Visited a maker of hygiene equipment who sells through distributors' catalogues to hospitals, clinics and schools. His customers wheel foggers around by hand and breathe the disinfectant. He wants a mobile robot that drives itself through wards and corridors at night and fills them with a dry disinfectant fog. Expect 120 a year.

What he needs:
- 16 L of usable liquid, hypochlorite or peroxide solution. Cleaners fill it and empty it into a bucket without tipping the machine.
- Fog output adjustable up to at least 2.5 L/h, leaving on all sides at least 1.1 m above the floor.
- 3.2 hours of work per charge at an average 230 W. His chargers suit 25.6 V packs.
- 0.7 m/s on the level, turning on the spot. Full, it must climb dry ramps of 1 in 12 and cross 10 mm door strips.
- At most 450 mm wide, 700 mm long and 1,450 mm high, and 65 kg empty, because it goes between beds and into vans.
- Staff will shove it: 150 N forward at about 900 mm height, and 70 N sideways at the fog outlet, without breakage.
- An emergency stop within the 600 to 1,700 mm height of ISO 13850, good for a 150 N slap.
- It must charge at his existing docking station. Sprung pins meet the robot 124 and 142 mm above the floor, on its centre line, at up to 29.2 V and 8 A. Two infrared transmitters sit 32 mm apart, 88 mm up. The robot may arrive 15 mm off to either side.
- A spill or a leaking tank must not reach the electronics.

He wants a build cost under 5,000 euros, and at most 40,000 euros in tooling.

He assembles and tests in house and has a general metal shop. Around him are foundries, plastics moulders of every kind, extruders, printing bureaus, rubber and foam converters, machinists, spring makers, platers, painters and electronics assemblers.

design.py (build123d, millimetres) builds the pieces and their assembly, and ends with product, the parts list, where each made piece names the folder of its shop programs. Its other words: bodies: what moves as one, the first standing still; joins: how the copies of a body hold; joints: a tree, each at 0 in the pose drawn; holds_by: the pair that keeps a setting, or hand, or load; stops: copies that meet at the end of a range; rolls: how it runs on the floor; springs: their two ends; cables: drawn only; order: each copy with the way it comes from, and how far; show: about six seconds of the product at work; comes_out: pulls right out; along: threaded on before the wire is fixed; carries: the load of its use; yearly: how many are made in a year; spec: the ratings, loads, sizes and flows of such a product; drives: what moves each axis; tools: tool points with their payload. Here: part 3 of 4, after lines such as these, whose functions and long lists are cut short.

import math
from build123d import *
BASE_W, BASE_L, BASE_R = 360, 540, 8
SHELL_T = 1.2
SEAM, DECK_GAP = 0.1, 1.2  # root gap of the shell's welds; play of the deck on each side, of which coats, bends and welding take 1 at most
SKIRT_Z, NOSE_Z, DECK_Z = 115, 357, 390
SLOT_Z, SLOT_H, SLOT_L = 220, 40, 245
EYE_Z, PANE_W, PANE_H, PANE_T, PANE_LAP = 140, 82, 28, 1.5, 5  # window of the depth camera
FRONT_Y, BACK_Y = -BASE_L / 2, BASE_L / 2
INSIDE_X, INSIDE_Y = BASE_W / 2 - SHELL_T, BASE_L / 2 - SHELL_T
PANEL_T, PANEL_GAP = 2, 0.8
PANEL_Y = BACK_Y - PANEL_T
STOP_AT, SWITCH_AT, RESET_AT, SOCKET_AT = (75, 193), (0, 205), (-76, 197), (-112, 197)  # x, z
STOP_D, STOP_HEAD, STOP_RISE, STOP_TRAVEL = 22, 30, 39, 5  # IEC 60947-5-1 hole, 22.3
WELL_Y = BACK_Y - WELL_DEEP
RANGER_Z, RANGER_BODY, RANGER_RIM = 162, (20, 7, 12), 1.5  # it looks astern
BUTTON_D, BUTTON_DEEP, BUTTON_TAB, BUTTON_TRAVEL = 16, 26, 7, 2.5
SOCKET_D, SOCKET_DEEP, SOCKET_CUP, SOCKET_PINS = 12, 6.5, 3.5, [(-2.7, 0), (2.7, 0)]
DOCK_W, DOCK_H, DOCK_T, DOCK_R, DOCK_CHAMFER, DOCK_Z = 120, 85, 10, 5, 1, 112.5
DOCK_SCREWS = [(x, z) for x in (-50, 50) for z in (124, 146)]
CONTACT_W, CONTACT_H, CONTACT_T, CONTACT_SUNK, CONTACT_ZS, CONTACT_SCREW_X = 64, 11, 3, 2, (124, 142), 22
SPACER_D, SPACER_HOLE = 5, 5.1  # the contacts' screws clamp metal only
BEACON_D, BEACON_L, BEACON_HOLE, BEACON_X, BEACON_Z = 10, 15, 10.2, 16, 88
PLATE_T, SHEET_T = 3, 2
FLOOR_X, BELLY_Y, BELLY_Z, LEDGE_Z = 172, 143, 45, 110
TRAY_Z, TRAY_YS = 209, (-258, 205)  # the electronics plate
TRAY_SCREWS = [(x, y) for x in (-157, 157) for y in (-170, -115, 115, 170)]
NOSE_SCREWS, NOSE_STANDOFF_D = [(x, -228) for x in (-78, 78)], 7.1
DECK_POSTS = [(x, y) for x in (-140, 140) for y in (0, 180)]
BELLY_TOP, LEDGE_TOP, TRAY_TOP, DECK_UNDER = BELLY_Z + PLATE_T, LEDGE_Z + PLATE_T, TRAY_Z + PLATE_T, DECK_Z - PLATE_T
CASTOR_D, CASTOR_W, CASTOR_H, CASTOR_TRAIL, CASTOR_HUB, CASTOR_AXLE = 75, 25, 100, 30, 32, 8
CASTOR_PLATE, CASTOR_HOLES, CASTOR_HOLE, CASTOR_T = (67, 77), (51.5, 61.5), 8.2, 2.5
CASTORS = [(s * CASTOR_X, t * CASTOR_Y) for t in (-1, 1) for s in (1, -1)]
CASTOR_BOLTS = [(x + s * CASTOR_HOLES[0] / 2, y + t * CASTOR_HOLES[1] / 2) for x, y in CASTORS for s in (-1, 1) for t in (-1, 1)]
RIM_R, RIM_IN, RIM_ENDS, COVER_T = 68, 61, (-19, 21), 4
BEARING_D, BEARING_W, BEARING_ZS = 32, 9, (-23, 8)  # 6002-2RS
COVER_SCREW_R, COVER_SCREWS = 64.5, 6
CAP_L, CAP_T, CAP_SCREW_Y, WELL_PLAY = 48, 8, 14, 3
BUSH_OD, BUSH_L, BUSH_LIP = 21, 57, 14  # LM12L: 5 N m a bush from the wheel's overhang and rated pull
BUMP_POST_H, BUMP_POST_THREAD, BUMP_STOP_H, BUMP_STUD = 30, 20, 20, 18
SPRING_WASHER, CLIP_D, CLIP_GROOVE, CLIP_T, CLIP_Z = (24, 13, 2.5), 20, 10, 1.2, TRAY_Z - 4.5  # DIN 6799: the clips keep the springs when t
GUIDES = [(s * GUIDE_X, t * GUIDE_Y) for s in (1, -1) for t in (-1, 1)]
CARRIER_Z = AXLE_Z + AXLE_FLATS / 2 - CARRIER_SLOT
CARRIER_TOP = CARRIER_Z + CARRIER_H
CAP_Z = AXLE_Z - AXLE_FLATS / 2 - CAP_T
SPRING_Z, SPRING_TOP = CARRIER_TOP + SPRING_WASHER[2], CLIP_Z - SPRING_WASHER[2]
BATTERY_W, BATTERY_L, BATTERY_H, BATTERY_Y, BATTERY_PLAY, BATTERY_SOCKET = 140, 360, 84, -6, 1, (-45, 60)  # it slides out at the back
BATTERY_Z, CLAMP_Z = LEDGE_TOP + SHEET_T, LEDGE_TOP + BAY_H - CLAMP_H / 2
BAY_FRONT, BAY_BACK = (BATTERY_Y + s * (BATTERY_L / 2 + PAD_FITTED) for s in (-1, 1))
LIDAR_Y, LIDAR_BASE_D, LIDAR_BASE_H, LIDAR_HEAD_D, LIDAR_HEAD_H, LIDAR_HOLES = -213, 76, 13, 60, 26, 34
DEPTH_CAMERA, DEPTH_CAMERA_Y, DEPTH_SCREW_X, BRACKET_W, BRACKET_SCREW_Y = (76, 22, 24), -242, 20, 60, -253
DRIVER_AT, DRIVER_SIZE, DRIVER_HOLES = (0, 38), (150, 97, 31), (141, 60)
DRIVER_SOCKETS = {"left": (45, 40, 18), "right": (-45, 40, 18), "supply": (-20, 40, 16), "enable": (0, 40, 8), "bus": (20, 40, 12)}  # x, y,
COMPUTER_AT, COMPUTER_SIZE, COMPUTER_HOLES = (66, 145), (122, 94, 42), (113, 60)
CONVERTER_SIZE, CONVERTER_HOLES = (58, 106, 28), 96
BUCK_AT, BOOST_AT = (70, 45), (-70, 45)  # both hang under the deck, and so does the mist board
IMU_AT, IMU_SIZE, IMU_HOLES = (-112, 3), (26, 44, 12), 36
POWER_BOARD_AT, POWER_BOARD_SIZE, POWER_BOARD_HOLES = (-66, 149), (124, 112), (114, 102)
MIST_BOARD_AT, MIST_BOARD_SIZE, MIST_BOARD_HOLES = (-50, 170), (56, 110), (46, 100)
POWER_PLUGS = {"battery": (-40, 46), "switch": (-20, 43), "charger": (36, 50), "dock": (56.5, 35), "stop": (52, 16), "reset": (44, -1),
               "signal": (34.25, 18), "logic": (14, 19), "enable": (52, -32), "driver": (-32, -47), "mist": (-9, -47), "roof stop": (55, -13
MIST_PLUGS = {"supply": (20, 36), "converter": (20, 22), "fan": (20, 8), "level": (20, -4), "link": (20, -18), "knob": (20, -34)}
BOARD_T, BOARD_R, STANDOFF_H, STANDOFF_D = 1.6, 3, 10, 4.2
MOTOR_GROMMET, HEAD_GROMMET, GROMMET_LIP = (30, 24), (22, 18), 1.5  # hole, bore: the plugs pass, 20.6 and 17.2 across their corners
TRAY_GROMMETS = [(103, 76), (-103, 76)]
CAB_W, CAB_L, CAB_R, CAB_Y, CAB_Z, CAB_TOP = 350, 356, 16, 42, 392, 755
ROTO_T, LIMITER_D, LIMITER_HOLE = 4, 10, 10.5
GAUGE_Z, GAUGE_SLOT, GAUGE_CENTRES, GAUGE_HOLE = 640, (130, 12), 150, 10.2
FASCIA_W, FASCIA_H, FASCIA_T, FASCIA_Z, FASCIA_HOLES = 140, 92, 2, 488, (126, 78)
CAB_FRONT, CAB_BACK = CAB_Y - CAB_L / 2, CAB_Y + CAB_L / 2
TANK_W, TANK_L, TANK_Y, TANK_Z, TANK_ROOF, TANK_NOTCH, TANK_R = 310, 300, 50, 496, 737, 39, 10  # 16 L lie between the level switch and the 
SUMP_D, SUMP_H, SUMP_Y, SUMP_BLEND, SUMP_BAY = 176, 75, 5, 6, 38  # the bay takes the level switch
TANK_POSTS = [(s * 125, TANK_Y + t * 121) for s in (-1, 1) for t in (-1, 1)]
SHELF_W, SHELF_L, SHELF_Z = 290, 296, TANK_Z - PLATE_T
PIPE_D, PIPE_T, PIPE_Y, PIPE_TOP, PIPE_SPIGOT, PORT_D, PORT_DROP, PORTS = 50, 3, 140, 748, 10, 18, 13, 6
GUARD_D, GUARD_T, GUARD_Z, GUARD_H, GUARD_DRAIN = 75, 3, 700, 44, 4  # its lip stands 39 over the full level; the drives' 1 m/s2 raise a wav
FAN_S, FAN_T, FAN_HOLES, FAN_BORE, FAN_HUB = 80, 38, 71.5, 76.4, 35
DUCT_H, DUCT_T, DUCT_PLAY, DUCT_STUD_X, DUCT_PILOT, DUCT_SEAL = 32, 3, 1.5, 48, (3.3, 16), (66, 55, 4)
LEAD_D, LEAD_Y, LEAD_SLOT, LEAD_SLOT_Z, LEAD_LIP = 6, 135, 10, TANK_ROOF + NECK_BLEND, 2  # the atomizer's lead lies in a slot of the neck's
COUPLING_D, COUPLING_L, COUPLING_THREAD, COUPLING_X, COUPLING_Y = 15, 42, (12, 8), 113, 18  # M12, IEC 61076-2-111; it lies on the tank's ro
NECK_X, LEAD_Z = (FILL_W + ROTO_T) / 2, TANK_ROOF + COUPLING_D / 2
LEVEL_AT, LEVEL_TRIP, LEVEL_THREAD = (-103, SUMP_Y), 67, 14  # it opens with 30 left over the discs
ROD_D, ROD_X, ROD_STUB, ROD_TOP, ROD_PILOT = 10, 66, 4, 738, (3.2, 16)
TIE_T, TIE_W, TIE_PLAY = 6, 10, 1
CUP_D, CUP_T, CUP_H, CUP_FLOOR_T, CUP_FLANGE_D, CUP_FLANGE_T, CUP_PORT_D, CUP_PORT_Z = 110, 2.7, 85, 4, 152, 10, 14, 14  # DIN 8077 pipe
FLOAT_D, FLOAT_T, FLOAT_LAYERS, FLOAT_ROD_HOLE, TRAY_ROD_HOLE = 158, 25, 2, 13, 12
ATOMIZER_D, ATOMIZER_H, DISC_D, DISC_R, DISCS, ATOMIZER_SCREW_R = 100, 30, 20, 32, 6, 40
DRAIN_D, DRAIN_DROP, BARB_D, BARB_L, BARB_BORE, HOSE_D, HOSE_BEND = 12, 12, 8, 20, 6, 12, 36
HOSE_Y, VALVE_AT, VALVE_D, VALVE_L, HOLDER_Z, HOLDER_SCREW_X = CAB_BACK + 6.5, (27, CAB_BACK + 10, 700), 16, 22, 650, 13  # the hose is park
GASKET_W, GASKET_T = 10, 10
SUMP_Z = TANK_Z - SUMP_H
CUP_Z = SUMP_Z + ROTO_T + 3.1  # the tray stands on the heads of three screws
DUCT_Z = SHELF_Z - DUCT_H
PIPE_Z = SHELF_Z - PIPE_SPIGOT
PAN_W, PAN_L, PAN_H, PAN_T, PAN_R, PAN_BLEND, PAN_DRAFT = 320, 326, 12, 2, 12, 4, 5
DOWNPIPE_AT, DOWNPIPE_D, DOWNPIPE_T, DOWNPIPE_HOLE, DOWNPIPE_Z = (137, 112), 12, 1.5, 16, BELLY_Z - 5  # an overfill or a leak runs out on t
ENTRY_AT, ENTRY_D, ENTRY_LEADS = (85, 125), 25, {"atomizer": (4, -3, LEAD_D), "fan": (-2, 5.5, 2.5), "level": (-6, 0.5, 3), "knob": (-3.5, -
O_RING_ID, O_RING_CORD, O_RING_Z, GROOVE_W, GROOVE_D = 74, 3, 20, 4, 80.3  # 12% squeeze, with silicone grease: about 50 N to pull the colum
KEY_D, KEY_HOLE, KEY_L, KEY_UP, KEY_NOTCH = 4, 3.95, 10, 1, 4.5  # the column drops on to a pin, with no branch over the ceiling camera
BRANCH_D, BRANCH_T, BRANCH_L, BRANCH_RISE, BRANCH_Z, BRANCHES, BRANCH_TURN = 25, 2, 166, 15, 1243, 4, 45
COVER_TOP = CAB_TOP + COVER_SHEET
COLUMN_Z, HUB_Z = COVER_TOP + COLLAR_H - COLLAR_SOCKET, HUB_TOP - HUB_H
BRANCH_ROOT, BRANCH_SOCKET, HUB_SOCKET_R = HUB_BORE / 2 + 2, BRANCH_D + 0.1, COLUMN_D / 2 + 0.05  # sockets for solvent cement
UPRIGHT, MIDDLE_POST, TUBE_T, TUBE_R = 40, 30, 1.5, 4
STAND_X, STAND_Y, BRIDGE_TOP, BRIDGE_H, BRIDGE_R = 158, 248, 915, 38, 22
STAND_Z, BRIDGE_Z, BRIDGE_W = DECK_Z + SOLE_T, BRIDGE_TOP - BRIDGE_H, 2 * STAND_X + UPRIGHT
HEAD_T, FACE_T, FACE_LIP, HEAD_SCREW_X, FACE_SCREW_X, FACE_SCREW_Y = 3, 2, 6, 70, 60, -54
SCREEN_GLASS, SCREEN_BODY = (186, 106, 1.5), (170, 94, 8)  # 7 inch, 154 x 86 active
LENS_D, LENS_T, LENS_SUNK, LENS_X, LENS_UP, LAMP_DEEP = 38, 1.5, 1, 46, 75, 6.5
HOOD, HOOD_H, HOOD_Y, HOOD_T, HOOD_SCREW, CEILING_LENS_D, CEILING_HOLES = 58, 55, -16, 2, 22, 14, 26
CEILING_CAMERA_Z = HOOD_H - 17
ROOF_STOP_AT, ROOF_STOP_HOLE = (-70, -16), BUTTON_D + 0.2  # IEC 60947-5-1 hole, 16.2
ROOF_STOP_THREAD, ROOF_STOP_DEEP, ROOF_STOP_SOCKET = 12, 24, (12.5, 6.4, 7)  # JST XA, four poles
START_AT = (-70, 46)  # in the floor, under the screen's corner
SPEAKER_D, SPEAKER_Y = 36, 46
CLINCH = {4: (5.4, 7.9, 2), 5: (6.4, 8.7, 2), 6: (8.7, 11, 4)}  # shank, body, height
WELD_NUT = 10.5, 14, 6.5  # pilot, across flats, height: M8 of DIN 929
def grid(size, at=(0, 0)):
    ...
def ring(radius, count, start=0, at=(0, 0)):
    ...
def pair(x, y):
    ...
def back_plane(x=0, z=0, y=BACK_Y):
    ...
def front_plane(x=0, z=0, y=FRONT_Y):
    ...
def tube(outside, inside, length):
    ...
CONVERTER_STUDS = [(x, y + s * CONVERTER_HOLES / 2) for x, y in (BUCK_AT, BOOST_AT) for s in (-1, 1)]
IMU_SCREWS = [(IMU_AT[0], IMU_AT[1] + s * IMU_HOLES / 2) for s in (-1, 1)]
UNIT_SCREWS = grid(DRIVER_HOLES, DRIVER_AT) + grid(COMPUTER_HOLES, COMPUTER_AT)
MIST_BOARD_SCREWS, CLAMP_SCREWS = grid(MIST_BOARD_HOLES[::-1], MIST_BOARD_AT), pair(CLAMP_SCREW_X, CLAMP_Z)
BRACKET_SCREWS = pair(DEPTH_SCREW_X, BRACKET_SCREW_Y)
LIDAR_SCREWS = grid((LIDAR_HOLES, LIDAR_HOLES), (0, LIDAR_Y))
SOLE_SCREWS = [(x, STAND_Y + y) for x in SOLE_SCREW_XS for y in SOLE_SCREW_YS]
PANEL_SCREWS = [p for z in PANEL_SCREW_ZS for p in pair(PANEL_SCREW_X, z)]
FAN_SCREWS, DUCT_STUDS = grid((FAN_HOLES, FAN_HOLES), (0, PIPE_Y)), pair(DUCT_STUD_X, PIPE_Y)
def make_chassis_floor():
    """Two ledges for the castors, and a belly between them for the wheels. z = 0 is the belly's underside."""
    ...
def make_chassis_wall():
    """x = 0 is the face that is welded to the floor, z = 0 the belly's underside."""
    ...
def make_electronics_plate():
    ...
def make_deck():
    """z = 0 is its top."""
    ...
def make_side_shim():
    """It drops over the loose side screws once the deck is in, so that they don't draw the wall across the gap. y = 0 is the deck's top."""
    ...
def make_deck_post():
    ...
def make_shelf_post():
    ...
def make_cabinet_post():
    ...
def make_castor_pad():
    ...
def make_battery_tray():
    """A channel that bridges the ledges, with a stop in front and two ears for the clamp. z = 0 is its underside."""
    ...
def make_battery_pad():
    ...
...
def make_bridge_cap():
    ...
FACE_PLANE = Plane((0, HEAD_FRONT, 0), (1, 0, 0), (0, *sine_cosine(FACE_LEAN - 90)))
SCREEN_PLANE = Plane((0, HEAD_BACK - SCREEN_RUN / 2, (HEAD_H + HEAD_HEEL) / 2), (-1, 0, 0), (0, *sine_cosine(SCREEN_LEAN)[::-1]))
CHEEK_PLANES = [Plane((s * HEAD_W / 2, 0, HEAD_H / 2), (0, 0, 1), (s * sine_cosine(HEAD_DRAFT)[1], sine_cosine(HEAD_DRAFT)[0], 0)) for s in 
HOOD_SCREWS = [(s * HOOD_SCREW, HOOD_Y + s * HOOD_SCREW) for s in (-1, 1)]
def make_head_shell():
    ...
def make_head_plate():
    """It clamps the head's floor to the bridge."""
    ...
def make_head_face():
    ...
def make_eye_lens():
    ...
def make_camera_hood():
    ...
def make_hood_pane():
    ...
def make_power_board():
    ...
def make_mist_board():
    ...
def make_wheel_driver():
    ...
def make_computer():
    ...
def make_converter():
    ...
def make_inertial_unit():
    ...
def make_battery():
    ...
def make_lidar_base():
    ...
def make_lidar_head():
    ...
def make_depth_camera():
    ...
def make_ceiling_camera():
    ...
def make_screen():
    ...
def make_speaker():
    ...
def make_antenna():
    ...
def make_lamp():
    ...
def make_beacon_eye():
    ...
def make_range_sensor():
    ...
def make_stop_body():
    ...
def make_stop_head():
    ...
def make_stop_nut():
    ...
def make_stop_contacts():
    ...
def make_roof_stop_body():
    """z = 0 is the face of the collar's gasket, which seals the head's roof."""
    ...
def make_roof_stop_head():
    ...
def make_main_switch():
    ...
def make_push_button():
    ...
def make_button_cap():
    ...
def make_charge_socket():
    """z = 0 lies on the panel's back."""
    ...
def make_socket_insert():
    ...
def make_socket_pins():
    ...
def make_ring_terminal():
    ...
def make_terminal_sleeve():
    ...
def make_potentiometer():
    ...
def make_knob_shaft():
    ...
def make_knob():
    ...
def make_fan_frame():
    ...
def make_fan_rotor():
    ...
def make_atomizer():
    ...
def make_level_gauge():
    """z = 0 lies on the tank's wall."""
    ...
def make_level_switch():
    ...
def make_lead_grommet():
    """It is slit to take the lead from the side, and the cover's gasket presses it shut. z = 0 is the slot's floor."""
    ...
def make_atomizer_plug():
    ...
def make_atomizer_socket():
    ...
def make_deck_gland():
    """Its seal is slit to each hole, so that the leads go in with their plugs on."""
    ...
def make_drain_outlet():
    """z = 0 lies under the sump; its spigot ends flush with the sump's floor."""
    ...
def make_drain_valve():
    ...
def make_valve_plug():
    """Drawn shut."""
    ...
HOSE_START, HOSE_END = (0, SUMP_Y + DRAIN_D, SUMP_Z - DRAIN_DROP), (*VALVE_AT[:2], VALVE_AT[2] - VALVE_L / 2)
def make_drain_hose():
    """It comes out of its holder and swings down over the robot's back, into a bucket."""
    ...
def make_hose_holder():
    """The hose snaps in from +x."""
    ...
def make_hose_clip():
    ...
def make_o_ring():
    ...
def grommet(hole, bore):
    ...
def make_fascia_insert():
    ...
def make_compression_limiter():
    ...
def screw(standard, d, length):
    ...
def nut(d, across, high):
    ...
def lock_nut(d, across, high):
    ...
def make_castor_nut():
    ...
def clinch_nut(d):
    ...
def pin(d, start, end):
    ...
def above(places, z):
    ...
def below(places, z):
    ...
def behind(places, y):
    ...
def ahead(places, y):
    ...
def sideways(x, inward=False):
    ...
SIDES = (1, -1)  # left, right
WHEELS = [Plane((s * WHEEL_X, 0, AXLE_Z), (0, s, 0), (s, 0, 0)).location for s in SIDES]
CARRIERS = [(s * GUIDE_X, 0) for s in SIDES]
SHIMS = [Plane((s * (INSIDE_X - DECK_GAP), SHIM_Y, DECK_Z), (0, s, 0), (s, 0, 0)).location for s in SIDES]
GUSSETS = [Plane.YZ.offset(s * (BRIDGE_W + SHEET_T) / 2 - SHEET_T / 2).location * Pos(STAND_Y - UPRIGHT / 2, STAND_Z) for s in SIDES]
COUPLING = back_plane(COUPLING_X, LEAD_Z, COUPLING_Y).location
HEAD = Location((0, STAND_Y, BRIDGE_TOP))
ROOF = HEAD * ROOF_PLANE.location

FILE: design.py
CHEEKS = [HEAD * plane.offset(-HEAD_T).location * Rot(180, 0, 0) for plane in CHEEK_PLANES]
HUB = Location((0, CAB_Y, HUB_Z), (0, 0, BRANCH_TURN))
FASCIA = front_plane(0, FASCIA_Z, CAB_FRONT).location
FAN = Location((0, PIPE_Y, DUCT_Z), (180, 0, 0))
SWIVELS = [Location((x, y, CASTOR_H), (0, 0, 90)) for x, y in CASTORS]
BUTTONS = {"reset": back_plane(*RESET_AT), "start": Plane(HEAD * below([START_AT], 0)[0])}
SOCKET_PLACE = back_plane(*SOCKET_AT, PANEL_Y).location
CASTOR_AXLES = [(x, y - CASTOR_TRAIL, CASTOR_D / 2) for x, y in CASTORS]
POWER_BOARD_Z, MIST_BOARD_Z = TRAY_Z + STANDOFF_H, DECK_Z - STANDOFF_H
MIST_BOARD = Plane((*MIST_BOARD_AT, MIST_BOARD_Z), (0, 1, 0), (0, 0, -1)).location
STOP_PLACE = back_plane(*STOP_AT, WELL_Y).location
ROOF_STOP = ROOF * Pos(*ROOF_STOP_AT)
TERMINALS, TERMINAL_Y = [(-CONTACT_SCREW_X, z) for z in CONTACT_ZS], BACK_Y - 0.5
EYES = [HEAD * FACE_PLANE.location * Pos(x, y) for x, y in pair(LENS_X, LENS_UP)]

if __name__ == "__main__":
    wall, standoff, nose_standoff, clinch = make_chassis_wall(), tube(STANDOFF_D, 3, STANDOFF_H), tube(NOSE_STANDOFF_D, 5, SLOT_Z - TRAY_TOP), {d: clinch_nut(d) for d in CLINCH}
    castor_nut, castor_pad, castor_plate, castor_fork, castor_wheel = make_castor_nut(), make_castor_pad(), make_castor_plate(), make_castor_fork(), make_castor_wheel()
    axle, stator, winding, sensor_board = make_motor_axle(), make_motor_stator(), make_motor_winding(), make_motor_sensor_board()
    hub, magnets, motor_cover, seal, tyre = make_motor_hub(), make_motor_magnets(), make_motor_cover(), make_motor_seal(), make_tyre()
    inner_ring, outer_ring, carrier, cap, bush = make_bearing_inner(), make_bearing_outer(), make_wheel_carrier(), make_axle_cap(), make_guide_bush()

    guide, buffer, spring, bump_post, bump_stop = make_guide_post(), make_droop_buffer(), make_spring(), make_bump_post(), make_bump_stop()
    pad, motor_grommet, head_grommet, converter = make_battery_pad(), grommet(*MOTOR_GROMMET), grommet(*HEAD_GROMMET), make_converter()
    spring_washer, spring_clip, spacer, insert = tube(*SPRING_WASHER), make_spring_clip(), tube(SPACER_D, 3.2, DOCK_T - CONTACT_SUNK), make_fascia_insert()
    button, button_cap, terminal, sleeve = make_push_button(), make_button_cap(), make_ring_terminal(), make_terminal_sleeve()
    deck_post, shelf_post, cabinet_post, rod, limiter = make_deck_post(), make_shelf_post(), make_cabinet_post(), make_guide_rod(), make_compression_limiter()
    contact, beacon, float_ring, branch, upright = make_dock_contact(), make_beacon_eye(), make_float_ring(), make_branch(), make_upright()
    lens, lamp, antenna, hose_clip, m6_stud, m4_stud = make_eye_lens(), make_lamp(), make_antenna(), make_hose_clip(), pin(6, 0, -25), pin(4, 0, 15)
    m3_washer, m4_washer, m6_washer, m3_lock_nut, m4_lock_nut = tube(7, 3.2, 0.5), tube(9, 4.3, 0.8), tube(12, 6.4, 1.6), lock_nut(3, 5.5, 4), lock_nut(4, 7, 5)
    shim, gusset = make_side_shim(), make_stand_gusset()
    m10_nut, beacon_nut, button_nut = nut(10, 17, 5), nut(BEACON_D, 14, 3), nut(BUTTON_D, 18, 3)
    hex_m8, cap_m6, cap_m5, cap_m4 = screw("ISO4017", 8, 25), screw("ISO4762", 6, 20), screw("ISO4762", 5, 12), screw("ISO4762", 4, 10)
    button_m6, long_button_m6, button_m5, long_button_m5 = screw("ISO7380", 6, 12), screw("ISO7380", 6, 16), screw("ISO7380", 5, 8), screw("ISO7380", 5, 10)
    button_m4, button_m3, pan_m3, pan_m4, sunk_m3 = screw("ISO7380", 4, 8), screw("ISO7380", 3, 6), screw("ISO7045", 3, 8), screw("ISO7045", 4, 10), screw("ISO10642", 3, 20)
    short_tapping, tapping, rod_screw, fan_screw = screw("TAPPING", 2.9, 9.5), screw("TAPPING", 2.9, 13), screw("TAPPING", 4.2, 19), screw("TAPPING", 4.2, 50)
    assembly = Compound(children=[
        Location((0, 0, BELLY_Z)) * make_chassis_floor(),  # Chassis floor-1
        *[Location((s * FLOOR_X, 0, BELLY_Z), (0, 0, 90 - 90 * s)) * wall for s in SIDES],  # Chassis wall
        *[place * Rot(0, 0, 30) * castor_nut for place in above(CASTOR_BOLTS, LEDGE_TOP)],  # Castor nut
        *[place * clinch[5] for place in below(TRAY_SCREWS, TRAY_Z - SHEET_T)],  # Wall nut
        *[place * clinch[4] for place in ahead(PANEL_SCREWS, PANEL_Y - PLATE_T)],  # Panel nut
        *[place * castor_pad for place in above(CASTORS, CASTOR_H)],  # Castor pad
        *[place * castor_plate for place in SWIVELS],  # Castor plate
        *[place * castor_fork for place in SWIVELS],  # Castor fork
        *[place * castor_wheel for place in SWIVELS],  # Castor wheel
        *[place * Rot(0, 0, 30) * hex_m8 for place in below(CASTOR_BOLTS, CASTOR_H - CASTOR_T)],  # Castor bolt
        *[place * axle for place in WHEELS],  # Motor axle
        *[place * stator for place in WHEELS],  # Motor stator
        *[place * winding for place in WHEELS],  # Motor winding
        *[place * sensor_board for place in WHEELS],  # Motor sensor board
        *[place * hub for place in WHEELS],  # Motor hub
        *[place * magnets for place in WHEELS],  # Motor magnets
        *[place * motor_cover for place in WHEELS],  # Motor cover
        *[place * Pos(0, 0, BEARING_ZS[0] - 5) * seal for place in WHEELS],  # Motor seal
        *[place * Pos(0, 0, z) * inner_ring for place in WHEELS for z in BEARING_ZS],  # Bearing inner ring
        *[place * Pos(0, 0, z) * outer_ring for place in WHEELS for z in BEARING_ZS],  # Bearing outer ring
        *[place * at * pan_m3 for place in WHEELS for at in below(ring(COVER_SCREW_R, COVER_SCREWS), RIM_ENDS[0] - COVER_T)],  # Motor screw
        *[place * tyre for place in WHEELS],  # Tyre
        *[place * carrier for place in above(CARRIERS, CARRIER_Z)],  # Wheel carrier
        *[place * cap for place in above(CARRIERS, CAP_Z)],  # Axle cap
        *[place * cap_m6 for place in below([(x, t * CAP_SCREW_Y) for x, y in CARRIERS for t in (-1, 1)], CAP_Z)],  # Cap screw
        *[place * bush for place in above(GUIDES, CARRIER_TOP - BUSH_L)],  # Guide bush
        *[place * bump_post for place in above(CARRIERS, CARRIER_TOP)],  # Bump post
        *[place * bump_stop for place in above(CARRIERS, CARRIER_TOP + BUMP_POST_H)],  # Bump stop
        *[place * guide for place in above(GUIDES, BELLY_TOP)],  # Guide post
        *[place * buffer for place in above(GUIDES, BELLY_TOP)],  # Droop buffer
        *[place * spring for place in above(GUIDES, SPRING_Z)],  # Spring
        *[place * spring_washer for place in above(GUIDES, CARRIER_TOP) + above(GUIDES, SPRING_TOP)],  # Spring washer
        *[place * spring_clip for place in above(GUIDES, CLIP_Z)],  # Spring clip
        *[place * m6_washer for place in below(GUIDES, BELLY_Z) + above(GUIDES, TRAY_TOP)],  # Guide washer
        *[place * button_m6 for place in below(GUIDES, BELLY_Z - 1.6) + above(GUIDES, TRAY_TOP + 1.6)],  # Guide screw
        Location((0, 0, LEDGE_TOP)) * make_battery_tray(),  # Battery tray-1
        *[place * clinch[5] for place in ahead(CLAMP_SCREWS, BAY_BACK - SHEET_T)],  # Battery nut
        Location((0, BATTERY_Y, BATTERY_Z)) * make_battery(),  # Battery-1
        *[place * pad for place in behind([(0, CLAMP_Z)], BAY_FRONT) + ahead([(0, CLAMP_Z)], BAY_BACK)],  # Battery pad
        back_plane(0, CLAMP_Z, BAY_BACK).location * make_battery_clamp(),  # Battery clamp-1
        *[place * cap_m5 for place in behind(CLAMP_SCREWS, BAY_BACK + PLATE_T)],  # Battery screw
        Location((0, DEPTH_CAMERA_Y, LEDGE_TOP)) * make_camera_bracket(),  # Camera bracket-1
        front_plane(0, EYE_Z, DEPTH_CAMERA_Y).location * make_depth_camera(),  # Depth camera-1
        *[place * pan_m3 for place in behind(pair(DEPTH_SCREW_X, EYE_Z), DEPTH_CAMERA_Y + SHEET_T)],  # Camera screw
        *[place * clinch[4] for place in above(BRACKET_SCREWS, LEDGE_TOP + SHEET_T)],  # Bracket nut
        *[place * button_m4 for place in below(BRACKET_SCREWS, LEDGE_Z)],  # Bracket screw
        Location((0, 0, TRAY_Z)) * make_electronics_plate(),  # Electronics plate-1
        *[place * button_m5 for place in above(TRAY_SCREWS, TRAY_TOP)],  # Plate screw
        *[place * motor_grommet for place in above(TRAY_GROMMETS, TRAY_TOP)],  # Motor grommet
        *[place * head_grommet for place in above([(0, STAND_Y)], DECK_Z) + [HEAD * Pos(0, 0, HEAD_T + PLATE_T)]],  # Head grommet
        Location((0, LIDAR_Y, TRAY_TOP)) * make_lidar_base(),  # Lidar base-1
        Location((0, LIDAR_Y, TRAY_TOP + LIDAR_BASE_H)) * make_lidar_head(),  # Lidar head-1
        *[place * pan_m3 for place in below(LIDAR_SCREWS, TRAY_Z)],  # Lidar screw
        Location((*DRIVER_AT, TRAY_TOP)) * make_wheel_driver(),  # Wheel driver-1
        Location((*COMPUTER_AT, TRAY_TOP)) * make_computer(),  # Computer-1
        Location((*BUCK_AT, DECK_UNDER), (180, 0, 90)) * converter,  # Logic converter-1
        Location((*BOOST_AT, DECK_UNDER), (180, 0, 90)) * converter,  # Atomizer converter-1
        *[place * m4_stud for place in below(CONVERTER_STUDS, DECK_Z)],  # Converter stud
        *[place * m4_lock_nut for place in below(CONVERTER_STUDS, DECK_UNDER - 3)],  # Converter nut
        *[place * cap_m4 for place in above(UNIT_SCREWS, TRAY_TOP + 3)],  # Unit screw
        *[place * clinch[4] for place in below(UNIT_SCREWS, TRAY_Z)],  # Unit nut
        Location((*IMU_AT, TRAY_TOP)) * make_inertial_unit(),  # Inertial unit-1
        *[place * pan_m3 for place in above(IMU_SCREWS, TRAY_TOP + 3)],  # Sensor screw
        *[place * standoff for place in above(grid(POWER_BOARD_HOLES, POWER_BOARD_AT), TRAY_Z) + below(MIST_BOARD_SCREWS, DECK_Z)],  # Standoff
        Location((*POWER_BOARD_AT, POWER_BOARD_Z)) * make_power_board(),  # Power board-1
        MIST_BOARD * make_mist_board(),  # Mist board-1
        *[place * pan_m3 for place in above(grid(POWER_BOARD_HOLES, POWER_BOARD_AT), POWER_BOARD_Z + BOARD_T) + below(MIST_BOARD_SCREWS, MIST_BOARD_Z - BOARD_T)],  # Board screw
        *[place * deck_post for place in above(DECK_POSTS, TRAY_TOP)],  # Deck post
        *[place * long_button_m6 for place in below(DECK_POSTS, TRAY_Z) + above(DECK_POSTS, DECK_Z) + below(TANK_POSTS, DECK_UNDER)],  # Post screw
        Location((0, 0, DECK_Z)) * make_deck(),  # Deck-1
        *[place * clinch[6] for place in below(SOLE_SCREWS, DECK_UNDER)],  # Deck nut
        *[place * clinch[5] for place in sideways(INSIDE_X - DECK_GAP - PLATE_T, inward=True)],  # Side nut
        Location((0, 0, SKIRT_Z)) * make_left_wall(),  # Left wall-1
        Location((0, 0, SKIRT_Z)) * make_right_wall(),  # Right wall-1
        Location((0, 0, SLOT_Z)) * make_slot_floor(),  # Slot floor-1
        *[place * nose_standoff for place in below(NOSE_SCREWS, SLOT_Z)],  # Nose standoff
        *[place * long_button_m5 for place in below(NOSE_SCREWS, TRAY_Z)],  # Nose screw
        Location((0, 0, SLOT_Z + SLOT_H)) * make_slot_ceiling(),  # Slot ceiling-1
        Location((0, 0, NOSE_Z)) * make_nose_top(),  # Nose top-1
        front_plane(0, EYE_Z).location * make_camera_pane(),  # Camera pane-1
        *[place * long_button_m5 for place in sideways(BASE_W / 2)],  # Side screw
        *[place * shim for place in SHIMS],  # Side shim
        back_plane().location * make_rear_panel(),  # Rear panel-1
        *[place * button_m4 for place in behind(PANEL_SCREWS, BACK_Y)],  # Panel screw
        STOP_PLACE * make_stop_well(),  # Stop well-1
        STOP_PLACE * make_stop_body(),  # Stop body-1
        STOP_PLACE * make_stop_head(),  # Stop head-1
        STOP_PLACE * Rot(0, 0, 90) * make_stop_contacts(),  # Stop contacts-1
        STOP_PLACE * Pos(0, 0, PANEL_T - SHELL_T) * make_stop_nut(),  # Stop nut-1
        ROOF_STOP * make_roof_stop_body(),  # Roof stop body-1
        ROOF_STOP * make_roof_stop_head(),  # Roof stop head-1
        back_plane(*SWITCH_AT).location * make_main_switch(),  # Main switch-1
        back_plane(0, RANGER_Z).location * make_range_sensor(),  # Range sensor-1
        *[plane.location * button for plane in BUTTONS.values()],  # Push button
        *[plane.location * button_cap for plane in BUTTONS.values()],  # Button cap
        *[place * button_nut for place in (front_plane(*RESET_AT, PANEL_Y).location, HEAD * Pos(*START_AT, HEAD_T), ROOF * below([ROOF_STOP_AT], -HEAD_T)[0])],  # Button nut
        SOCKET_PLACE * make_charge_socket(),  # Charge socket-1
        SOCKET_PLACE * make_socket_insert(),  # Socket insert-1
        SOCKET_PLACE * make_socket_pins(),  # Socket pins-1
        back_plane(*SOCKET_AT).location * nut(SOCKET_D, 14, 2),  # Socket nut-1
        back_plane(0, DOCK_Z).location * make_dock_plate(),  # Dock plate-1
        *[place * contact for place in behind([(0, z) for z in CONTACT_ZS], BACK_Y + DOCK_T - CONTACT_SUNK)],  # Dock contact
        *[place * sunk_m3 for place in behind(CONTACT_SCREWS, BACK_Y + DOCK_T - CONTACT_SUNK + CONTACT_T)],  # Contact screw
        *[place * spacer for place in behind(CONTACT_SCREWS, BACK_Y)],  # Contact spacer
        *[place * m3_washer for place in ahead(CONTACT_SCREWS, BACK_Y)],  # Contact washer
        *[place * terminal for place in ahead(TERMINALS, TERMINAL_Y)],  # Ring terminal
        *[place * sleeve for place in ahead(TERMINALS, TERMINAL_Y)],  # Terminal sleeve
        *[place * m3_lock_nut for place in ahead(TERMINALS, TERMINAL_Y - 0.8) + ahead([(-x, z) for x, z in TERMINALS], TERMINAL_Y)],  # Contact nut
        *[place * pan_m4 for place in ahead(DOCK_SCREWS, PANEL_Y)],  # Dock screw
        *[place * beacon for place in behind(pair(BEACON_X, BEACON_Z), BACK_Y + DOCK_T)],  # Beacon eye
        *[place * beacon_nut for place in ahead(pair(BEACON_X, BEACON_Z), BACK_Y)],  # Beacon nut
        *[place * shelf_post for place in above(TANK_POSTS, DECK_Z)],  # Shelf post
        Location((0, 0, DECK_Z)) * make_drip_pan(),  # Drip pan-1
        Location((*DOWNPIPE_AT, DOWNPIPE_Z)) * make_downpipe(),  # Downpipe-1
        Location((*ENTRY_AT, DECK_Z + PAN_T)) * make_deck_gland(),  # Deck gland-1
        below([ENTRY_AT], DECK_UNDER)[0] * nut(ENTRY_D, 32, 6),  # Deck gland nut-1
        *[place * m6_stud for place in above(TANK_POSTS, TANK_Z + 11)],  # Post stud
        *[place * cabinet_post for place in above(TANK_POSTS, TANK_Z)],  # Cabinet post
        Location((0, 0, SHELF_Z)) * make_tank_shelf(),  # Tank shelf-1
        Location((0, PIPE_Y, DUCT_Z)) * make_fan_duct(),  # Fan duct-1
        FAN * make_fan_frame(),  # Fan frame-1
        FAN * make_fan_rotor(),  # Fan rotor-1
        *[place * fan_screw for place in below(FAN_SCREWS, DUCT_Z - FAN_T)],  # Fan screw
        *[place * m4_stud for place in below(DUCT_STUDS, TANK_Z)],  # Duct stud
        *[place * m4_washer for place in below(DUCT_STUDS, SHELF_Z - DUCT_T)],  # Duct washer
        *[place * m4_lock_nut for place in below(DUCT_STUDS, SHELF_Z - DUCT_T - 0.8)],  # Duct nut
        Location((0, PIPE_Y, SHELF_Z)) * make_duct_seal(),  # Duct seal-1
        Location((0, 0, TANK_Z)) * make_tank(),  # Tank-1
        Location((0, PIPE_Y, PIPE_Z)) * make_standpipe(),  # Standpipe-1
        Location((0, PIPE_Y, PIPE_TOP)) * make_baffle(),  # Baffle-1
        Location((0, PIPE_Y, GUARD_Z)) * make_splash_guard(),  # Splash guard-1
        *[place * rod for place in above(pair(ROD_X, SUMP_Y), SUMP_Z - ROD_STUB)],  # Guide rod
        Location((0, 0, ROD_TOP)) * make_rod_tie(),  # Rod tie-1
        *[place * rod_screw for place in above(pair(ROD_X, SUMP_Y), ROD_TOP + TIE_T)],  # Rod screw
        Location((0, SUMP_Y, CUP_Z)) * make_atomizer_tray(),  # Atomizer tray-1
        Location((0, SUMP_Y, CUP_Z)) * make_tray_floor(),  # Tray floor-1
        Location((0, SUMP_Y, CUP_Z + CUP_H - CUP_FLANGE_T)) * make_tray_flange(),  # Tray flange-1
        *[Location((0, SUMP_Y, CUP_Z + CUP_H - CUP_FLANGE_T - (k + 1) * FLOAT_T)) * float_ring for k in range(FLOAT_LAYERS)],  # Float ring
        Location((0, SUMP_Y, CUP_Z + CUP_FLOOR_T)) * make_atomizer(),  # Atomizer-1
        *[place * pan_m4 for place in below(ring(ATOMIZER_SCREW_R, 3, 90, (0, SUMP_Y)), CUP_Z)],  # Atomizer screw
        front_plane(0, GAUGE_Z, TANK_FRONT).location * make_level_gauge(),  # Level gauge-1
        front_plane(0, GAUGE_Z, TANK_FRONT).location * make_gauge_backing(),  # Gauge backing-1
        *[place * m10_nut for place in behind(GAUGE_PORTS, TANK_FRONT + ROTO_T) + below([LEVEL_AT], SUMP_Z)],  # Fitting nut
        Location((*LEVEL_AT, SUMP_Z + ROTO_T)) * make_level_switch(),  # Level switch-1
        Location((NECK_X, LEAD_Y, LEAD_SLOT_Z)) * make_lead_grommet(),  # Lead grommet-1
        COUPLING * make_atomizer_plug(),  # Atomizer plug-1
        COUPLING * Rot(180, 0, 0) * make_atomizer_socket(),  # Atomizer socket-1
        Location((0, SUMP_Y, SUMP_Z)) * make_drain_outlet(),  # Drain outlet-1
        Location((0, 0, 0)) * make_drain_hose(),  # Drain hose-1
        Location(VALVE_AT) * make_drain_valve(),  # Drain valve-1
        Location(VALVE_AT) * make_valve_plug(),  # Valve plug-1
        *[place * Pos(0, 0, 4) * hose_clip for place in (Plane(HOSE_START, (1, 0, 0), (0, 1, 0)).location, Location(HOSE_END, (180, 0, 0)))],  # Hose clip
        Location((*VALVE_AT[:2], HOLDER_Z)) * make_hose_holder(),  # Hose holder-1
        back_plane(*HOLDER_SCREW, CAB_BACK + 1.5).location * short_tapping,  # Holder screw-1
        Location((0, 0, CAB_Z)) * make_cabinet(),  # Cabinet-1
        *[place * limiter for place in below(TANK_POSTS, CAB_TOP)],  # Compression limiter
        FASCIA * make_fascia(),  # Fascia-1
        *[place * button_m3 for place in ahead(FASCIA_SCREWS, CAB_FRONT - FASCIA_T)],  # Fascia screw
        *[place * insert for place in ahead(FASCIA_SCREWS, CAB_FRONT)],  # Fascia insert
        FASCIA * make_potentiometer(),  # Potentiometer-1
        FASCIA * make_knob_shaft(),  # Knob shaft-1
        FASCIA * Pos(0, 0, FASCIA_T) * nut(7, 10, 2.5),  # Potentiometer nut-1
        FASCIA * Pos(0, 0, FASCIA_T + 1) * make_knob(),  # Knob-1
        Location((0, 0, COVER_TOP)) * make_tank_cover(),  # Tank cover-1
        *[place * long_button_m6 for place in above(TANK_POSTS, COVER_TOP)],  # Cover screw
        Location((0, 0, CAB_TOP - GASKET_T)) * make_cover_gasket(),  # Cover gasket-1
        Location((0, CAB_Y, COVER_TOP)) * make_collar(),  # Collar-1
        Location((0, CAB_Y, COVER_TOP)) * KEY_PLANE.location * pin(KEY_D, 0, KEY_L),  # Column key-1
        *[Pos(0, CAB_Y) * place * tapping for place in below(COLLAR_SCREWS, CAB_TOP)],  # Collar screw
        Location((0, CAB_Y, COVER_TOP + O_RING_Z)) * make_o_ring(),  # O-ring-1
        Location((0, CAB_Y, COLUMN_Z)) * make_column(),  # Column-1
        HUB * make_outlet_hub(),  # Outlet hub-1
        *[HUB * branch_axis(k) * Pos(0, 0, BRANCH_ROOT) * branch for k in range(BRANCHES)],  # Branch
        Location((0, STAND_Y, DECK_Z)) * make_stand_sole(),  # Stand sole-1
        *[place * upright for place in above(pair(STAND_X, STAND_Y), STAND_Z)],  # Upright
        *[place * gusset for place in GUSSETS],  # Stand gusset
        Location((0, STAND_Y, STAND_Z)) * make_middle_post(),  # Middle post-1
        Location((0, STAND_Y, BRIDGE_Z)) * make_bridge_channel(),  # Bridge channel-1
        Location((0, STAND_Y, BRIDGE_Z)) * make_bridge_cap(),  # Bridge cap-1
        *[place * long_button_m6 for place in above(SOLE_SCREWS, STAND_Z)],  # Stand screw
        HEAD * make_head_shell(),  # Head shell-1
        *[HEAD * place * cap_m5 for place in below(pair(HEAD_SCREW_X, 0), -TUBE_T)],  # Head screw
        HEAD * Pos(0, 0, HEAD_T) * make_head_plate(),  # Head plate-1
        *[HEAD * place * clinch[5] for place in above(pair(HEAD_SCREW_X, 0), HEAD_T + PLATE_T)],  # Head nut
        HEAD * SCREEN_PLANE.location * make_screen(),  # Screen-1
        HEAD * Pos(0, SPEAKER_Y, HEAD_T) * make_speaker(),  # Speaker-1
        *[place * antenna for place in CHEEKS],  # Antenna
        ROOF * Pos(0, HOOD_Y) * make_camera_hood(),  # Camera hood-1
        ROOF * Pos(0, HOOD_Y, HOOD_H) * make_hood_pane(),  # Hood pane-1
        ROOF * Pos(0, HOOD_Y, CEILING_CAMERA_Z) * make_ceiling_camera(),  # Ceiling camera-1
        *[ROOF * place * short_tapping for place in below(pair(CEILING_HOLES / 2, HOOD_Y), CEILING_CAMERA_Z - BOARD_T) + below(HOOD_SCREWS, -HEAD_T)],  # Hood screw
        *[HEAD * place * short_tapping for place in below(pair(FACE_SCREW_X, FACE_SCREW_Y), 0)],  # Face screw
        HEAD * make_head_face(),  # Head face-1

        *[place * Pos(0, 0, -LENS_SUNK) * lens for place in EYES],  # Eye lens
        *[place * Pos(0, 0, -LAMP_DEEP) * lamp for place in EYES],  # Eye lamp
    ])


# ======== Product
def every(name, last, first=1):
    return [f"{name}-{k}" for k in range(first, last + 1)]


def ones(*names, k=1):
    return [f"{name}-{k}" for name in names]


def made(material, finish, *names, **more):
    return {name: {"folder": name.lower().replace(" ", "_"), "material": material, "finish": finish, **more} for name in names}


def standard(size, *names):
    return {name: {"bought": size} for name in names}


def stainless(size, name):
    return {name: {"bought": size, "material": "stainless steel 316", "finish": "stainless steel"}}


def bought(what, material, finish, grams, *threads, **more):
    return {"bought": what, "material": material, "finish": finish, "grams": grams, **({"threads": list(threads)} if threads else {}), **more}


def thread(male, d, pitch, start, end, at=(0, 0)):
    return {"male": male, "d": d, "pitch": pitch, "from": [*at, start], "to": [*at, end]}


def put(copies, way=None, travel=30, **more):
    return {"put": [copies] if isinstance(copies, str) else copies, **({"from": list(way), "travel": travel} if way else {}), **more}


def aside(name, steps, way, travel):
    return [{"group": name, "steps": steps}, put("@" + name, way, travel)]


def joined(copies, other, how):
    return [[copy, other, how] for copy in copies]


def lead(d, colour, *corners, start="frame", carried=1):
    """A cable along straight runs, with bends of three and a half diameters; so many bends as are carried move with the body that it starts on."""
    corners = [Vector(c) for c in corners]
    ways = [(b - a).normalized() for a, b in zip(corners, corners[1:])]
    through = [(corners[0], ways[0])]
    for corner, a, b in zip(corners[1:], ways, ways[1:]):
        reach = 3.5 * d * math.tan(math.radians(a.get_angle(b)) / 2)
        through += [(corner - a * reach, a), (corner + b * reach, b)]
    through.append((corners[-1], ways[-1]))
    on = [start if n <= 2 * carried else "frame" for n in range(len(through))]
    return {"d": d, "finish": colour + " plastic", "through": [[body, [round(v, 1) for v in p], [round(v, 3) for v in w]] for body, (p, w) in zip(on, through)]}


def rise(point, z):
    return (*point[:2], z)


def arch(start, z, end):
    """From one plug straight up or down to that height, across, and into another."""
    return start, rise(start, z), rise(end, z), end


def in_head(x, y, z):
    return (x, STAND_Y + y, BRIDGE_TOP + z)


def on_roof(x, y, z):
    return tuple((ROOF * Pos(x, y, z)).position)


def on_screen(x, up, out=0):
    return tuple((HEAD * SCREEN_PLANE.location * Pos(-x, up, -SCREEN_GLASS[2] - SCREEN_BODY[2] - out)).position)


def on_face(x, out=0):
    return tuple((HEAD * FACE_PLANE.location * Pos(x, LENS_UP, -LAMP_DEEP - out)).position)


UP, DOWN, LEFT, RIGHT, FRONT, BACK = (0, 0, 1), (0, 0, -1), (1, 0, 0), (-1, 0, 0), (0, -1, 0), (0, 1, 0)
HUB_MOTOR = "hub servo motor 6.5 inch, 24 V 150 W, 6 N m, with Hall sensors and 4096 count encoder"
CASTOR = "swivel castor, top plate 77 x 67, 75 x 25 polyurethane, 75 kg"
LIDAR, AXIAL_FAN = "lidar on a brushless spindle motor, 10 Hz, 5 V 2 W", "potted fan 80 x 80 x 38 with brushless motor, IP68, 24 V 12 W, 7400 rpm, 150 m3/h"
BUTTON, SOCKET = "panel push button 16 mm, momentary, raised, 2 NO, 3 A", "GX aviation connector, 12 mm panel socket, 2 pins, 125 V, 5 A"
STOP, POT = "emergency stop button 22 mm, 30 mm flat head, twist release, 2 NC", "panel potentiometer 10k linear, 300 degrees, 6 mm D shaft, M7 bush"
COMPACT_STOP = "compact emergency stop button 16 mm, 30 mm mushroom head, yellow collar with gasket, pull release, 2 NC, 3 A, IP65"
TERMINAL, COCK = "crimp ring terminal M3, blue, 1.5-2.5 mm2", "in-line plug valve with two 8 mm hose tails, bore 6, FKM seals"
IN_LINE = "in-line plug and socket M12, T-coded, moulded on to their leads, 63 V 12 A, FKM seal, IP68"
NAMES = {1: "left", 2: "right"}
CORNERS = dict(enumerate(("front left", "front right", "rear left", "rear right"), 1))
MOTOR_FIXED = {k: ones("Motor axle", "Motor stator", "Motor winding", "Motor sensor board", k=k) + every("Bearing inner ring", 2 * k, 2 * k - 1) for k in NAMES}
MOTOR_TURNING = {k: ones("Motor hub", "Motor magnets", "Motor cover", "Motor seal", "Tyre", k=k) + every("Bearing outer ring", 2 * k, 2 * k - 1) + every("Motor screw", 6 * k, 6 * k - 5) for k in NAMES}
SHELL = ones("Left wall", "Right wall", "Slot floor", "Slot ceiling", "Nose top")
DECK_NUTS, DECK_STUDS = every("Deck nut", 8), every("Standoff", 8, 5) + every("Converter stud", 4)
FLOAT = [*ones("Atomizer tray", "Tray floor", "Tray flange", "Atomizer"), *every("Float ring", 2), *every("Atomizer screw", 3)]
POWER = {name: (POWER_BOARD_AT[0] + x, POWER_BOARD_AT[1] + y, POWER_BOARD_Z + BOARD_T) for name, (x, y) in POWER_PLUGS.items()}
MIST = {name: tuple((MIST_BOARD * Pos(x, y, BOARD_T)).position) for name, (x, y) in MIST_PLUGS.items()}
PORT = [(COMPUTER_AT[0] + x, COMPUTER_AT[1] + y, TRAY_TOP + COMPUTER_SIZE[2] + 5) for y in (-40, 40) for x in (-40, -20, 0, 20, 40)]
DRIVE = {name: (DRIVER_AT[0] + x, DRIVER_AT[1] + y, TRAY_TOP + DRIVER_SIZE[2] + 5) for name, (x, y, width) in DRIVER_SOCKETS.items()}
BUCK, BOOST = ([(x, y + along, DECK_UNDER - CONVERTER_SIZE[2] - 5) for along in (30, -30)] for x, y in (BUCK_AT, BOOST_AT))
ENTRY = {name: (ENTRY_AT[0] + x, ENTRY_AT[1] + y) for name, (x, y, d) in ENTRY_LEADS.items()}
PACK = (BATTERY_SOCKET[0], BATTERY_Y + BATTERY_L / 2 + 8, BATTERY_Z + BATTERY_SOCKET[1])
MODULE = (37, SUMP_Y + 21, CUP_Z + CUP_FLOOR_T + ATOMIZER_H)
LOW_WAY, DRIP_WAY, FLOAT_WAY = TRAY_Z - 10, DECK_Z + PAN_T + 5, CUP_Z + CUP_H + 11

product = {
    "name": "Mist disinfection robot, 16 L",
    "yearly": 120,
    "pieces": {
        **made("mild steel S235", "black paint", "Chassis floor", "Chassis wall", "Electronics plate", "Battery clamp", "Battery tray", "Camera bracket", "Head plate"),
        **made("mild steel S235", "white paint", "Tank shelf", "Upright", "Middle post"),
        **made("structural steel S355", "white paint", "Deck", "Stand sole"),
        **made("stainless steel 316", "#1c1f26 paint", "Tank cover"),
        **made("steel DC01", "white paint", "Left wall", "Right wall", "Slot floor", "Slot ceiling", "Nose top", "Rear panel", "Stop well", "Bridge channel", "Bridge cap", "Stand gusset"),
        **made("galvanised steel DX51D", "zinc steel", "Side shim"),
        **made("structural steel S355", "zinc steel", "Axle cap"),
        **made("aluminium 5052-H32", "black paint", "Castor pad"),
        **made("hardened shaft steel", "chrome", "Guide post"),
        **made("spring steel", "blackened steel", "Spring"),
        **made("aluminium 6061-T6", "aluminium", "Wheel carrier", "Deck post", "Shelf post", "Cabinet post"),
        **made("rubber NR", "black rubber", "Droop buffer"),
        **made("acetal (POM)", "white plastic", "Dock plate"),
        **made("brass C260", "nickel", "Dock contact"),
        **made("HDPE", "white plastic", "Cabinet"),
        **made("HDPE", "#e4e2d6 plastic", "Tank", "Standpipe", "Baffle", "Splash guard", "Guide rod", "Drip pan", "Downpipe"),
        **made("PP", "#d6d2c4 plastic", "Atomizer tray", "Tray floor", "Tray flange", "Rod tie"),
        **made("foam", "#3b78b5 plastic", "Float ring"),  # closed-cell polyethylene
        **made("foam", "black rubber", "Cover gasket", "Duct seal", "Battery pad"),  # closed-cell EPDM, self-adhesive
        **made("acrylic", "black plastic", "Fascia", "Gauge backing", "Camera pane"),  # the pane is of the black grade that passes infrared
        **made("acrylic", "clear", "Hood pane"),
        **made("acrylic", "#0b1d3a plastic", "Eye lens"),
        **made("PVC", "white plastic", "Collar", "Column", "Outlet hub", "Branch"),
        **made("ABS", "white plastic", "Head shell"),
        **made("PA12", "white paint", "Camera hood"),
        **made("PA12", "#6cb2dc paint", "Head face"),
        **made("PA12", "grey plastic", "Fan duct"),
        **made("FR4", "green plastic", "Power board", "Mist board"),
        "Motor axle": bought(HUB_MOTOR, "steel", "steel", 100),
        "Motor stator": bought(HUB_MOTOR, "steel", "dark grey paint", 800),
        "Motor winding": bought(HUB_MOTOR, "copper", "copper", 370),
        "Motor sensor board": bought(HUB_MOTOR, "FR4", "green plastic", 5),
        "Motor hub": bought(HUB_MOTOR, "aluminium", "black paint", 440, *[thread(False, 3, 0.5, RIM_ENDS[0], RIM_ENDS[0] + 9, at) for at in ring(COVER_SCREW_R, COVER_SCREWS)]),
        "Motor magnets": bought(HUB_MOTOR, "steel", "nickel", 330),
        "Motor cover": bought(HUB_MOTOR, "aluminium", "black paint", 150),
        "Motor screw": bought(HUB_MOTOR, "steel", "zinc steel", 0.8, thread(True, 3, 0.5, 0, -8)),
        "Motor seal": bought(HUB_MOTOR, "rubber NBR", "black rubber", 3),
        "Bearing inner ring": bought(HUB_MOTOR, "steel", "steel", 10),
        "Bearing outer ring": bought(HUB_MOTOR, "steel", "steel", 20),
        "Tyre": bought(HUB_MOTOR, "rubber", "black rubber", 420),
        "Castor plate": bought(CASTOR, "steel", "black paint", 153),
        "Castor fork": bought(CASTOR, "steel", "black paint", 194),
        "Castor wheel": bought(CASTOR, "rubber", "#3a3a3a rubber", 87),
        "Castor nut": bought("hexagon weld nut M8, DIN 929", "steel", "black paint", 5.5, thread(False, 8, 1.25, WELD_NUT[2], -0.9)),
        "Guide bush": bought("linear ball bush 12 x 21 x 57, long, sealed and greased, 657 N", "bearing steel", "nickel", 80),
        "Bump post": bought("hexagon standoff M6 x 30, male-female, 10 across flats", "steel", "zinc steel", 18, thread(True, 6, 1, 0, -10), thread(False, 6, 1, BUMP_POST_H, BUMP_POST_H - BUMP_POST_THREAD)),
        "Bump stop": bought("rubber buffer 20 x 20 with one stud M6 x 18", "rubber", "black rubber", 14, thread(True, 6, 1, 0, -BUMP_STUD)),
        "Battery": bought("LiFePO4 battery pack 25.6 V 32 Ah with protection board, thermistor and 40 A fuse", "ABS", "#2a5ca8 plastic", 6700),
        "Depth camera": bought("depth camera module, USB, 5 V 2 W", "aluminium", "black paint", 60, *[thread(False, 3, 0.5, 0, 7, at) for at in pair(DEPTH_SCREW_X, 0)]),
        "Lidar base": bought(LIDAR, "PC", "black plastic", 110, *[thread(False, 3, 0.5, 0, 7, at) for at in grid((LIDAR_HOLES, LIDAR_HOLES))]),
        "Lidar head": bought(LIDAR, "PC", "black plastic", 80),
        "Wheel driver": bought("two-channel hub servo driver 24 V, 15 A a channel, CAN, with a separate logic supply, an enable input and short-circuit braking when disabled", "aluminium", "black paint", 430),
        "Computer": bought("navigation computer 12 V 20 W with USB, CAN, 3.3 V serial port and 3.3 V GPIO", "aluminium", "dark grey paint", 520),
        "Logic converter": bought("potted DC converter 24 V to 12 V 5 A", "aluminium", "aluminium", 260),
        "Atomizer converter": bought("potted DC converter 24 V to 36 V 5 A", "aluminium", "aluminium", 280),
        "Inertial unit": bought("nine-axis inertial sensor module, USB, 5 V", "aluminium", "red paint", 25),
        "Motor grommet": bought("rubber grommet for a 30 mm hole, 30 x 24, 3 mm panel", "rubber", "black rubber", 3, flexible=True),
        "Head grommet": bought("rubber grommet for a 22 mm hole, 22 x 18, 3 mm panel", "rubber", "black rubber", 1.6, flexible=True),
        "Stop body": bought(STOP, "PA6", "light grey plastic", 14, thread(True, STOP_D, 1.5, -13, -0.5)),
        "Stop head": bought(STOP, "PA6", "#a8202a plastic", 9),
        "Stop contacts": bought(STOP, "PA6", "grey plastic", 28),
        "Stop nut": bought(STOP, "PA6", "grey plastic", 4, thread(False, STOP_D, 1.5, -PANEL_T, -PANEL_T - 6)),
        "Roof stop body": bought(COMPACT_STOP, "PBT-GF30", "yellow plastic", 18, thread(True, BUTTON_D, 1, 0, -ROOF_STOP_THREAD)),
        "Roof stop head": bought(COMPACT_STOP, "PBT-GF30", "#a8202a plastic", 7),
        "Main switch": bought("rocker switch with circuit breaker, 30 A 32 V DC, snap-in 52 x 30", "PA6", "black plastic", 55),
        "Push button": bought(BUTTON, "stainless steel 304", "dark grey paint", 13.7, thread(True, BUTTON_D, 1, 0, -15)),
        "Button cap": bought(BUTTON, "stainless steel 304", "dark grey paint", 2.3),
        "Button nut": bought("panel nut M16 x 1", "brass", "nickel", 2.4, thread(False, BUTTON_D, 1, 0, 3)),
        "Charge socket": bought(SOCKET, "zinc", "nickel", 5.2, thread(True, SOCKET_D, 1, 0, 9.5)),
        "Socket insert": bought(SOCKET, "bakelite", "black plastic", 0.6),
        "Socket pins": bought(SOCKET, "brass", "brass", 0.2),
        "Socket nut": bought("panel nut M12 x 1", "brass", "nickel", 1, thread(False, SOCKET_D, 1, 0, 2)),
        "Beacon eye": bought("infrared receiver in a threaded holder M10 x 1, 5 V", "PC", "black plastic", 2, thread(True, BEACON_D, 1, 0, -BEACON_L)),
        "Beacon nut": bought("panel nut M10 x 1", "PA6", "black plastic", 0.4, thread(False, BEACON_D, 1, 0, 3)),
        "Range sensor": bought("infrared time-of-flight range sensor, snap-in 20 x 7, 2 m, 5 V", "PC", "black plastic", 3),
        "Contact spacer": bought("round spacer M3 x 8, bore 3.2, outside 5, brass", "brass", "nickel", 0.8),
        "Ring terminal": bought(TERMINAL, "copper", "tin", 0.6),
        "Terminal sleeve": bought(TERMINAL, "PVC", "blue plastic", 0.1),
        "Fan frame": bought(AXIAL_FAN, "PBT-GF30", "black plastic", 120),
        "Fan rotor": bought(AXIAL_FAN, "PBT-GF30", "dark grey plastic", 70),
        "Atomizer": bought("ultrasonic mist module, six 20 mm discs, 1.7 MHz, 36 V 150 W, 3 L/h, potted, with dry-run cut-out", "stainless steel 316", "stainless steel", 480,
                           *[thread(False, 4, 0.7, 0, 9, at) for at in ring(ATOMIZER_SCREW_R, 3, 90)]),
        "Level gauge": bought("sight tube level gauge, 150 centres, M10, FKM seals", "PVC", "clear", 35, *[thread(True, 10, 1.5, 0, -12, (0, s * GAUGE_CENTRES / 2)) for s in (-1, 1)]),
        "Level switch": bought("float level switch, long stem, reed contact 0.5 A, M10, FKM seal", "PP", "white plastic", 18, thread(True, 10, 1.5, 0, -LEVEL_THREAD)),
        "Fitting nut": bought("plastic lock nut M10", "PP", "white plastic", 1, thread(False, 10, 1.5, 0, 5)),
        "Lead grommet": bought("slit grommet for an open slot 10 wide, 4 mm wall, 6 mm cable", "rubber FKM", "black rubber", 1.4),
        "Atomizer plug": bought(IN_LINE, "PP", "black plastic", 10, thread(True, COUPLING_THREAD[0], 1, 0, -COUPLING_THREAD[1])),
        "Atomizer socket": bought(IN_LINE, "PP", "black plastic", 10, thread(False, COUPLING_THREAD[0], 1, 0, COUPLING_THREAD[1] + 2)),
        "Deck gland": bought("cable gland M25 x 1.5 with a slit four-hole seal, FKM, IP66", "PP", "light grey plastic", 16, thread(True, ENTRY_D, 1.5, 0, -13)),
        "Deck gland nut": bought("plastic lock nut M25 x 1.5", "PP", "light grey plastic", 2.3, thread(False, ENTRY_D, 1.5, 0, 6)),
        "Drain outlet": bought("spin-weld tank elbow with 8 mm hose tail", "HDPE", "white plastic", 3.3),
        "Drain valve": bought(COCK, "PP", "white plastic", 4),
        "Valve plug": bought(COCK, "PP", "white plastic", 1.5),
        "Drain hose": bought("hose 8 x 12, 480 long", "silicone", "clear", 35, tube=HOSE_D),
        "Hose clip": bought("ear clip for 12 mm hose", "stainless steel 304", "stainless steel", 2),
        "Hose holder": bought("snap-in pipe clip 12 mm with one ear", "PP", "white plastic", 0.8),
        "Compression limiter": bought("compression limiter for M6, 10 x 4", "stainless steel 304", "stainless steel", 1.4),
        "Potentiometer": bought(POT, "steel", "zinc steel", 6.5, thread(True, 7, 0.75, 1, 7)),
        "Knob shaft": bought(POT, "aluminium", "aluminium", 1.6),
        "Potentiometer nut": bought(POT, "brass", "nickel", 0.8, thread(False, 7, 0.75, 0, 2.5)),
        "Knob": bought("control knob for shaft 6 mm D, 42 x 20, white", "ABS", "white plastic", 14),
        "Screen": bought("7 inch IPS touch screen with USB hub, Wi-Fi, audio output and GPIO, 12 V 5 W", "glass", "#0d1422 plastic", 260),
        "Speaker": bought("loudspeaker 36 mm, 8 ohm, 2 W", "steel", "black paint", 22),
        "Antenna": bought("self-adhesive film antenna 2.4 and 5 GHz", "PET", "black plastic", 1),
        "Ceiling camera": bought("infrared positioning camera module, USB, 5 V 1 W", "FR4", "black plastic", 14),
        "Eye lamp": bought("LED 5 mm, blue, with resistor, 5 V", "epoxy", "blue plastic", 0.3),
        "O-ring": {"bought": "ORING 74x3", "material": "rubber FKM"},
        # Every metric screw that has no lock nut goes in with medium threadlocker, unless it bears on plastic
        **standard("ISO4017 M8x25", "Castor bolt"), **standard("ISO4762 M6x20", "Cap screw"), **standard("ISO4762 M5x12", "Head screw", "Battery screw"), **standard("ISO4762 M4x10", "Unit screw"),
        **standard("ISO7380 M6x16", "Post screw"), **standard("ISO7380 M6x12", "Guide screw"), **standard("ISO7380 M5x10", "Nose screw"),
        **standard("ISO7380 M5x8", "Plate screw"), **standard("ISO7380 M4x8", "Bracket screw"),
        **stainless("ISO7380 M6x16", "Stand screw"), **stainless("ISO7380 M5x10", "Side screw"), **stainless("ISO7380 M4x8", "Panel screw"), **stainless("ISO10642 M3x20", "Contact screw"),
        **standard("ISO7045 M3x8", "Camera screw", "Lidar screw", "Sensor screw", "Board screw"), **standard("ISO7045 M4x10", "Dock screw"),
        **standard("TAPPING 2.9x9.5", "Hood screw", "Face screw", "Holder screw"), **standard("TAPPING 4.2x50", "Fan screw"),
        **stainless("ISO7045 M4x10", "Atomizer screw"), **stainless("TAPPING 4.2x19", "Rod screw"), **stainless("TAPPING 2.9x13", "Collar screw"), **stainless("ISO2338 4x10", "Column key"),
        "Fascia screw": {"bought": "ISO7380 M3x6", "finish": "blackened steel"}, "Contact washer": {"bought": "ISO7089 M3", "material": "brass", "finish": "nickel"},
        "Cover screw": {"bought": "ISO7380 M6x16", "material": "stainless steel 316", "finish": "blackened steel"},
        **standard("ISO10511 M3", "Contact nut"), **standard("ISO10511 M4", "Duct nut", "Converter nut"), **standard("INSERT M3x4", "Fascia insert"), **standard("DIN6799 10", "Spring clip"),
        **standard("ISO7089 M4", "Duct washer"), **standard("ISO7089 M6", "Guide washer"), **standard("ISO7089 M12", "Spring washer"),
        **standard("ROD M6x25", "Post stud"), **standard("STUD M4x15", "Duct stud", "Converter stud"),
        **standard("CLINCH M6", "Deck nut"), **standard("CLINCH M5", "Wall nut", "Battery nut", "Side nut", "Head nut"), **standard("CLINCH M4", "Panel nut", "Bracket nut", "Unit nut"),
        **standard("STANDOFF M3x10", "Standoff"), **standard("STANDOFF M5x8", "Nose standoff"),
    },
    "bodies": {
        "frame": ["Chassis floor-1"],
        **{f"{side} carrier": MOTOR_FIXED[k] + ones("Wheel carrier", "Axle cap", "Bump post", "Bump stop", k=k)
           + [copy for name in ("Cap screw", "Guide bush", "Spring washer") for copy in every(name, 2 * k, 2 * k - 1)] for k, side in NAMES.items()},
        **{f"{side} wheel": MOTOR_TURNING[k] for k, side in NAMES.items()},
        **{f"{corner} fork": [f"Castor fork-{k}"] for k, corner in CORNERS.items()},
        **{f"{corner} castor": [f"Castor wheel-{k}"] for k, corner in CORNERS.items()},
        "lidar head": ["Lidar head-1"], "fan rotor": ["Fan rotor-1"], "knob": ["Knob shaft-1", "Knob-1"], "stop head": ["Stop head-1"], "float": FLOAT, "valve plug": ["Valve plug-1"],
        "roof stop head": ["Roof stop head-1"],
        **{f"{name} button": [f"Button cap-{k}"] for k, name in enumerate(BUTTONS, 1)}, "column": ["Column-1", "Outlet hub-1", *every("Branch", BRANCHES)],
    },
    "joins": [
        # MIG fillets on the chassis and stand; the shell's seams are TIG welded and ground flush; the tank's are hot-gas welds, and tight
        *joined(every("Chassis wall", 2) + ["Battery tray-1"] + every("Castor nut", 16), "Chassis floor-1", "weld"), ["Stop well-1", "Rear panel-1", "weld"],
        *joined(SHELL[1:], "Left wall-1", "weld"), *joined(SHELL[2:], "Right wall-1", "weld"), ["Slot ceiling-1", "Slot floor-1", "weld"],
        *[[post, other, "weld"] for post in (*every("Upright", 2), "Middle post-1") for other in ("Stand sole-1", "Bridge channel-1")], ["Bridge cap-1", "Bridge channel-1", "weld"],
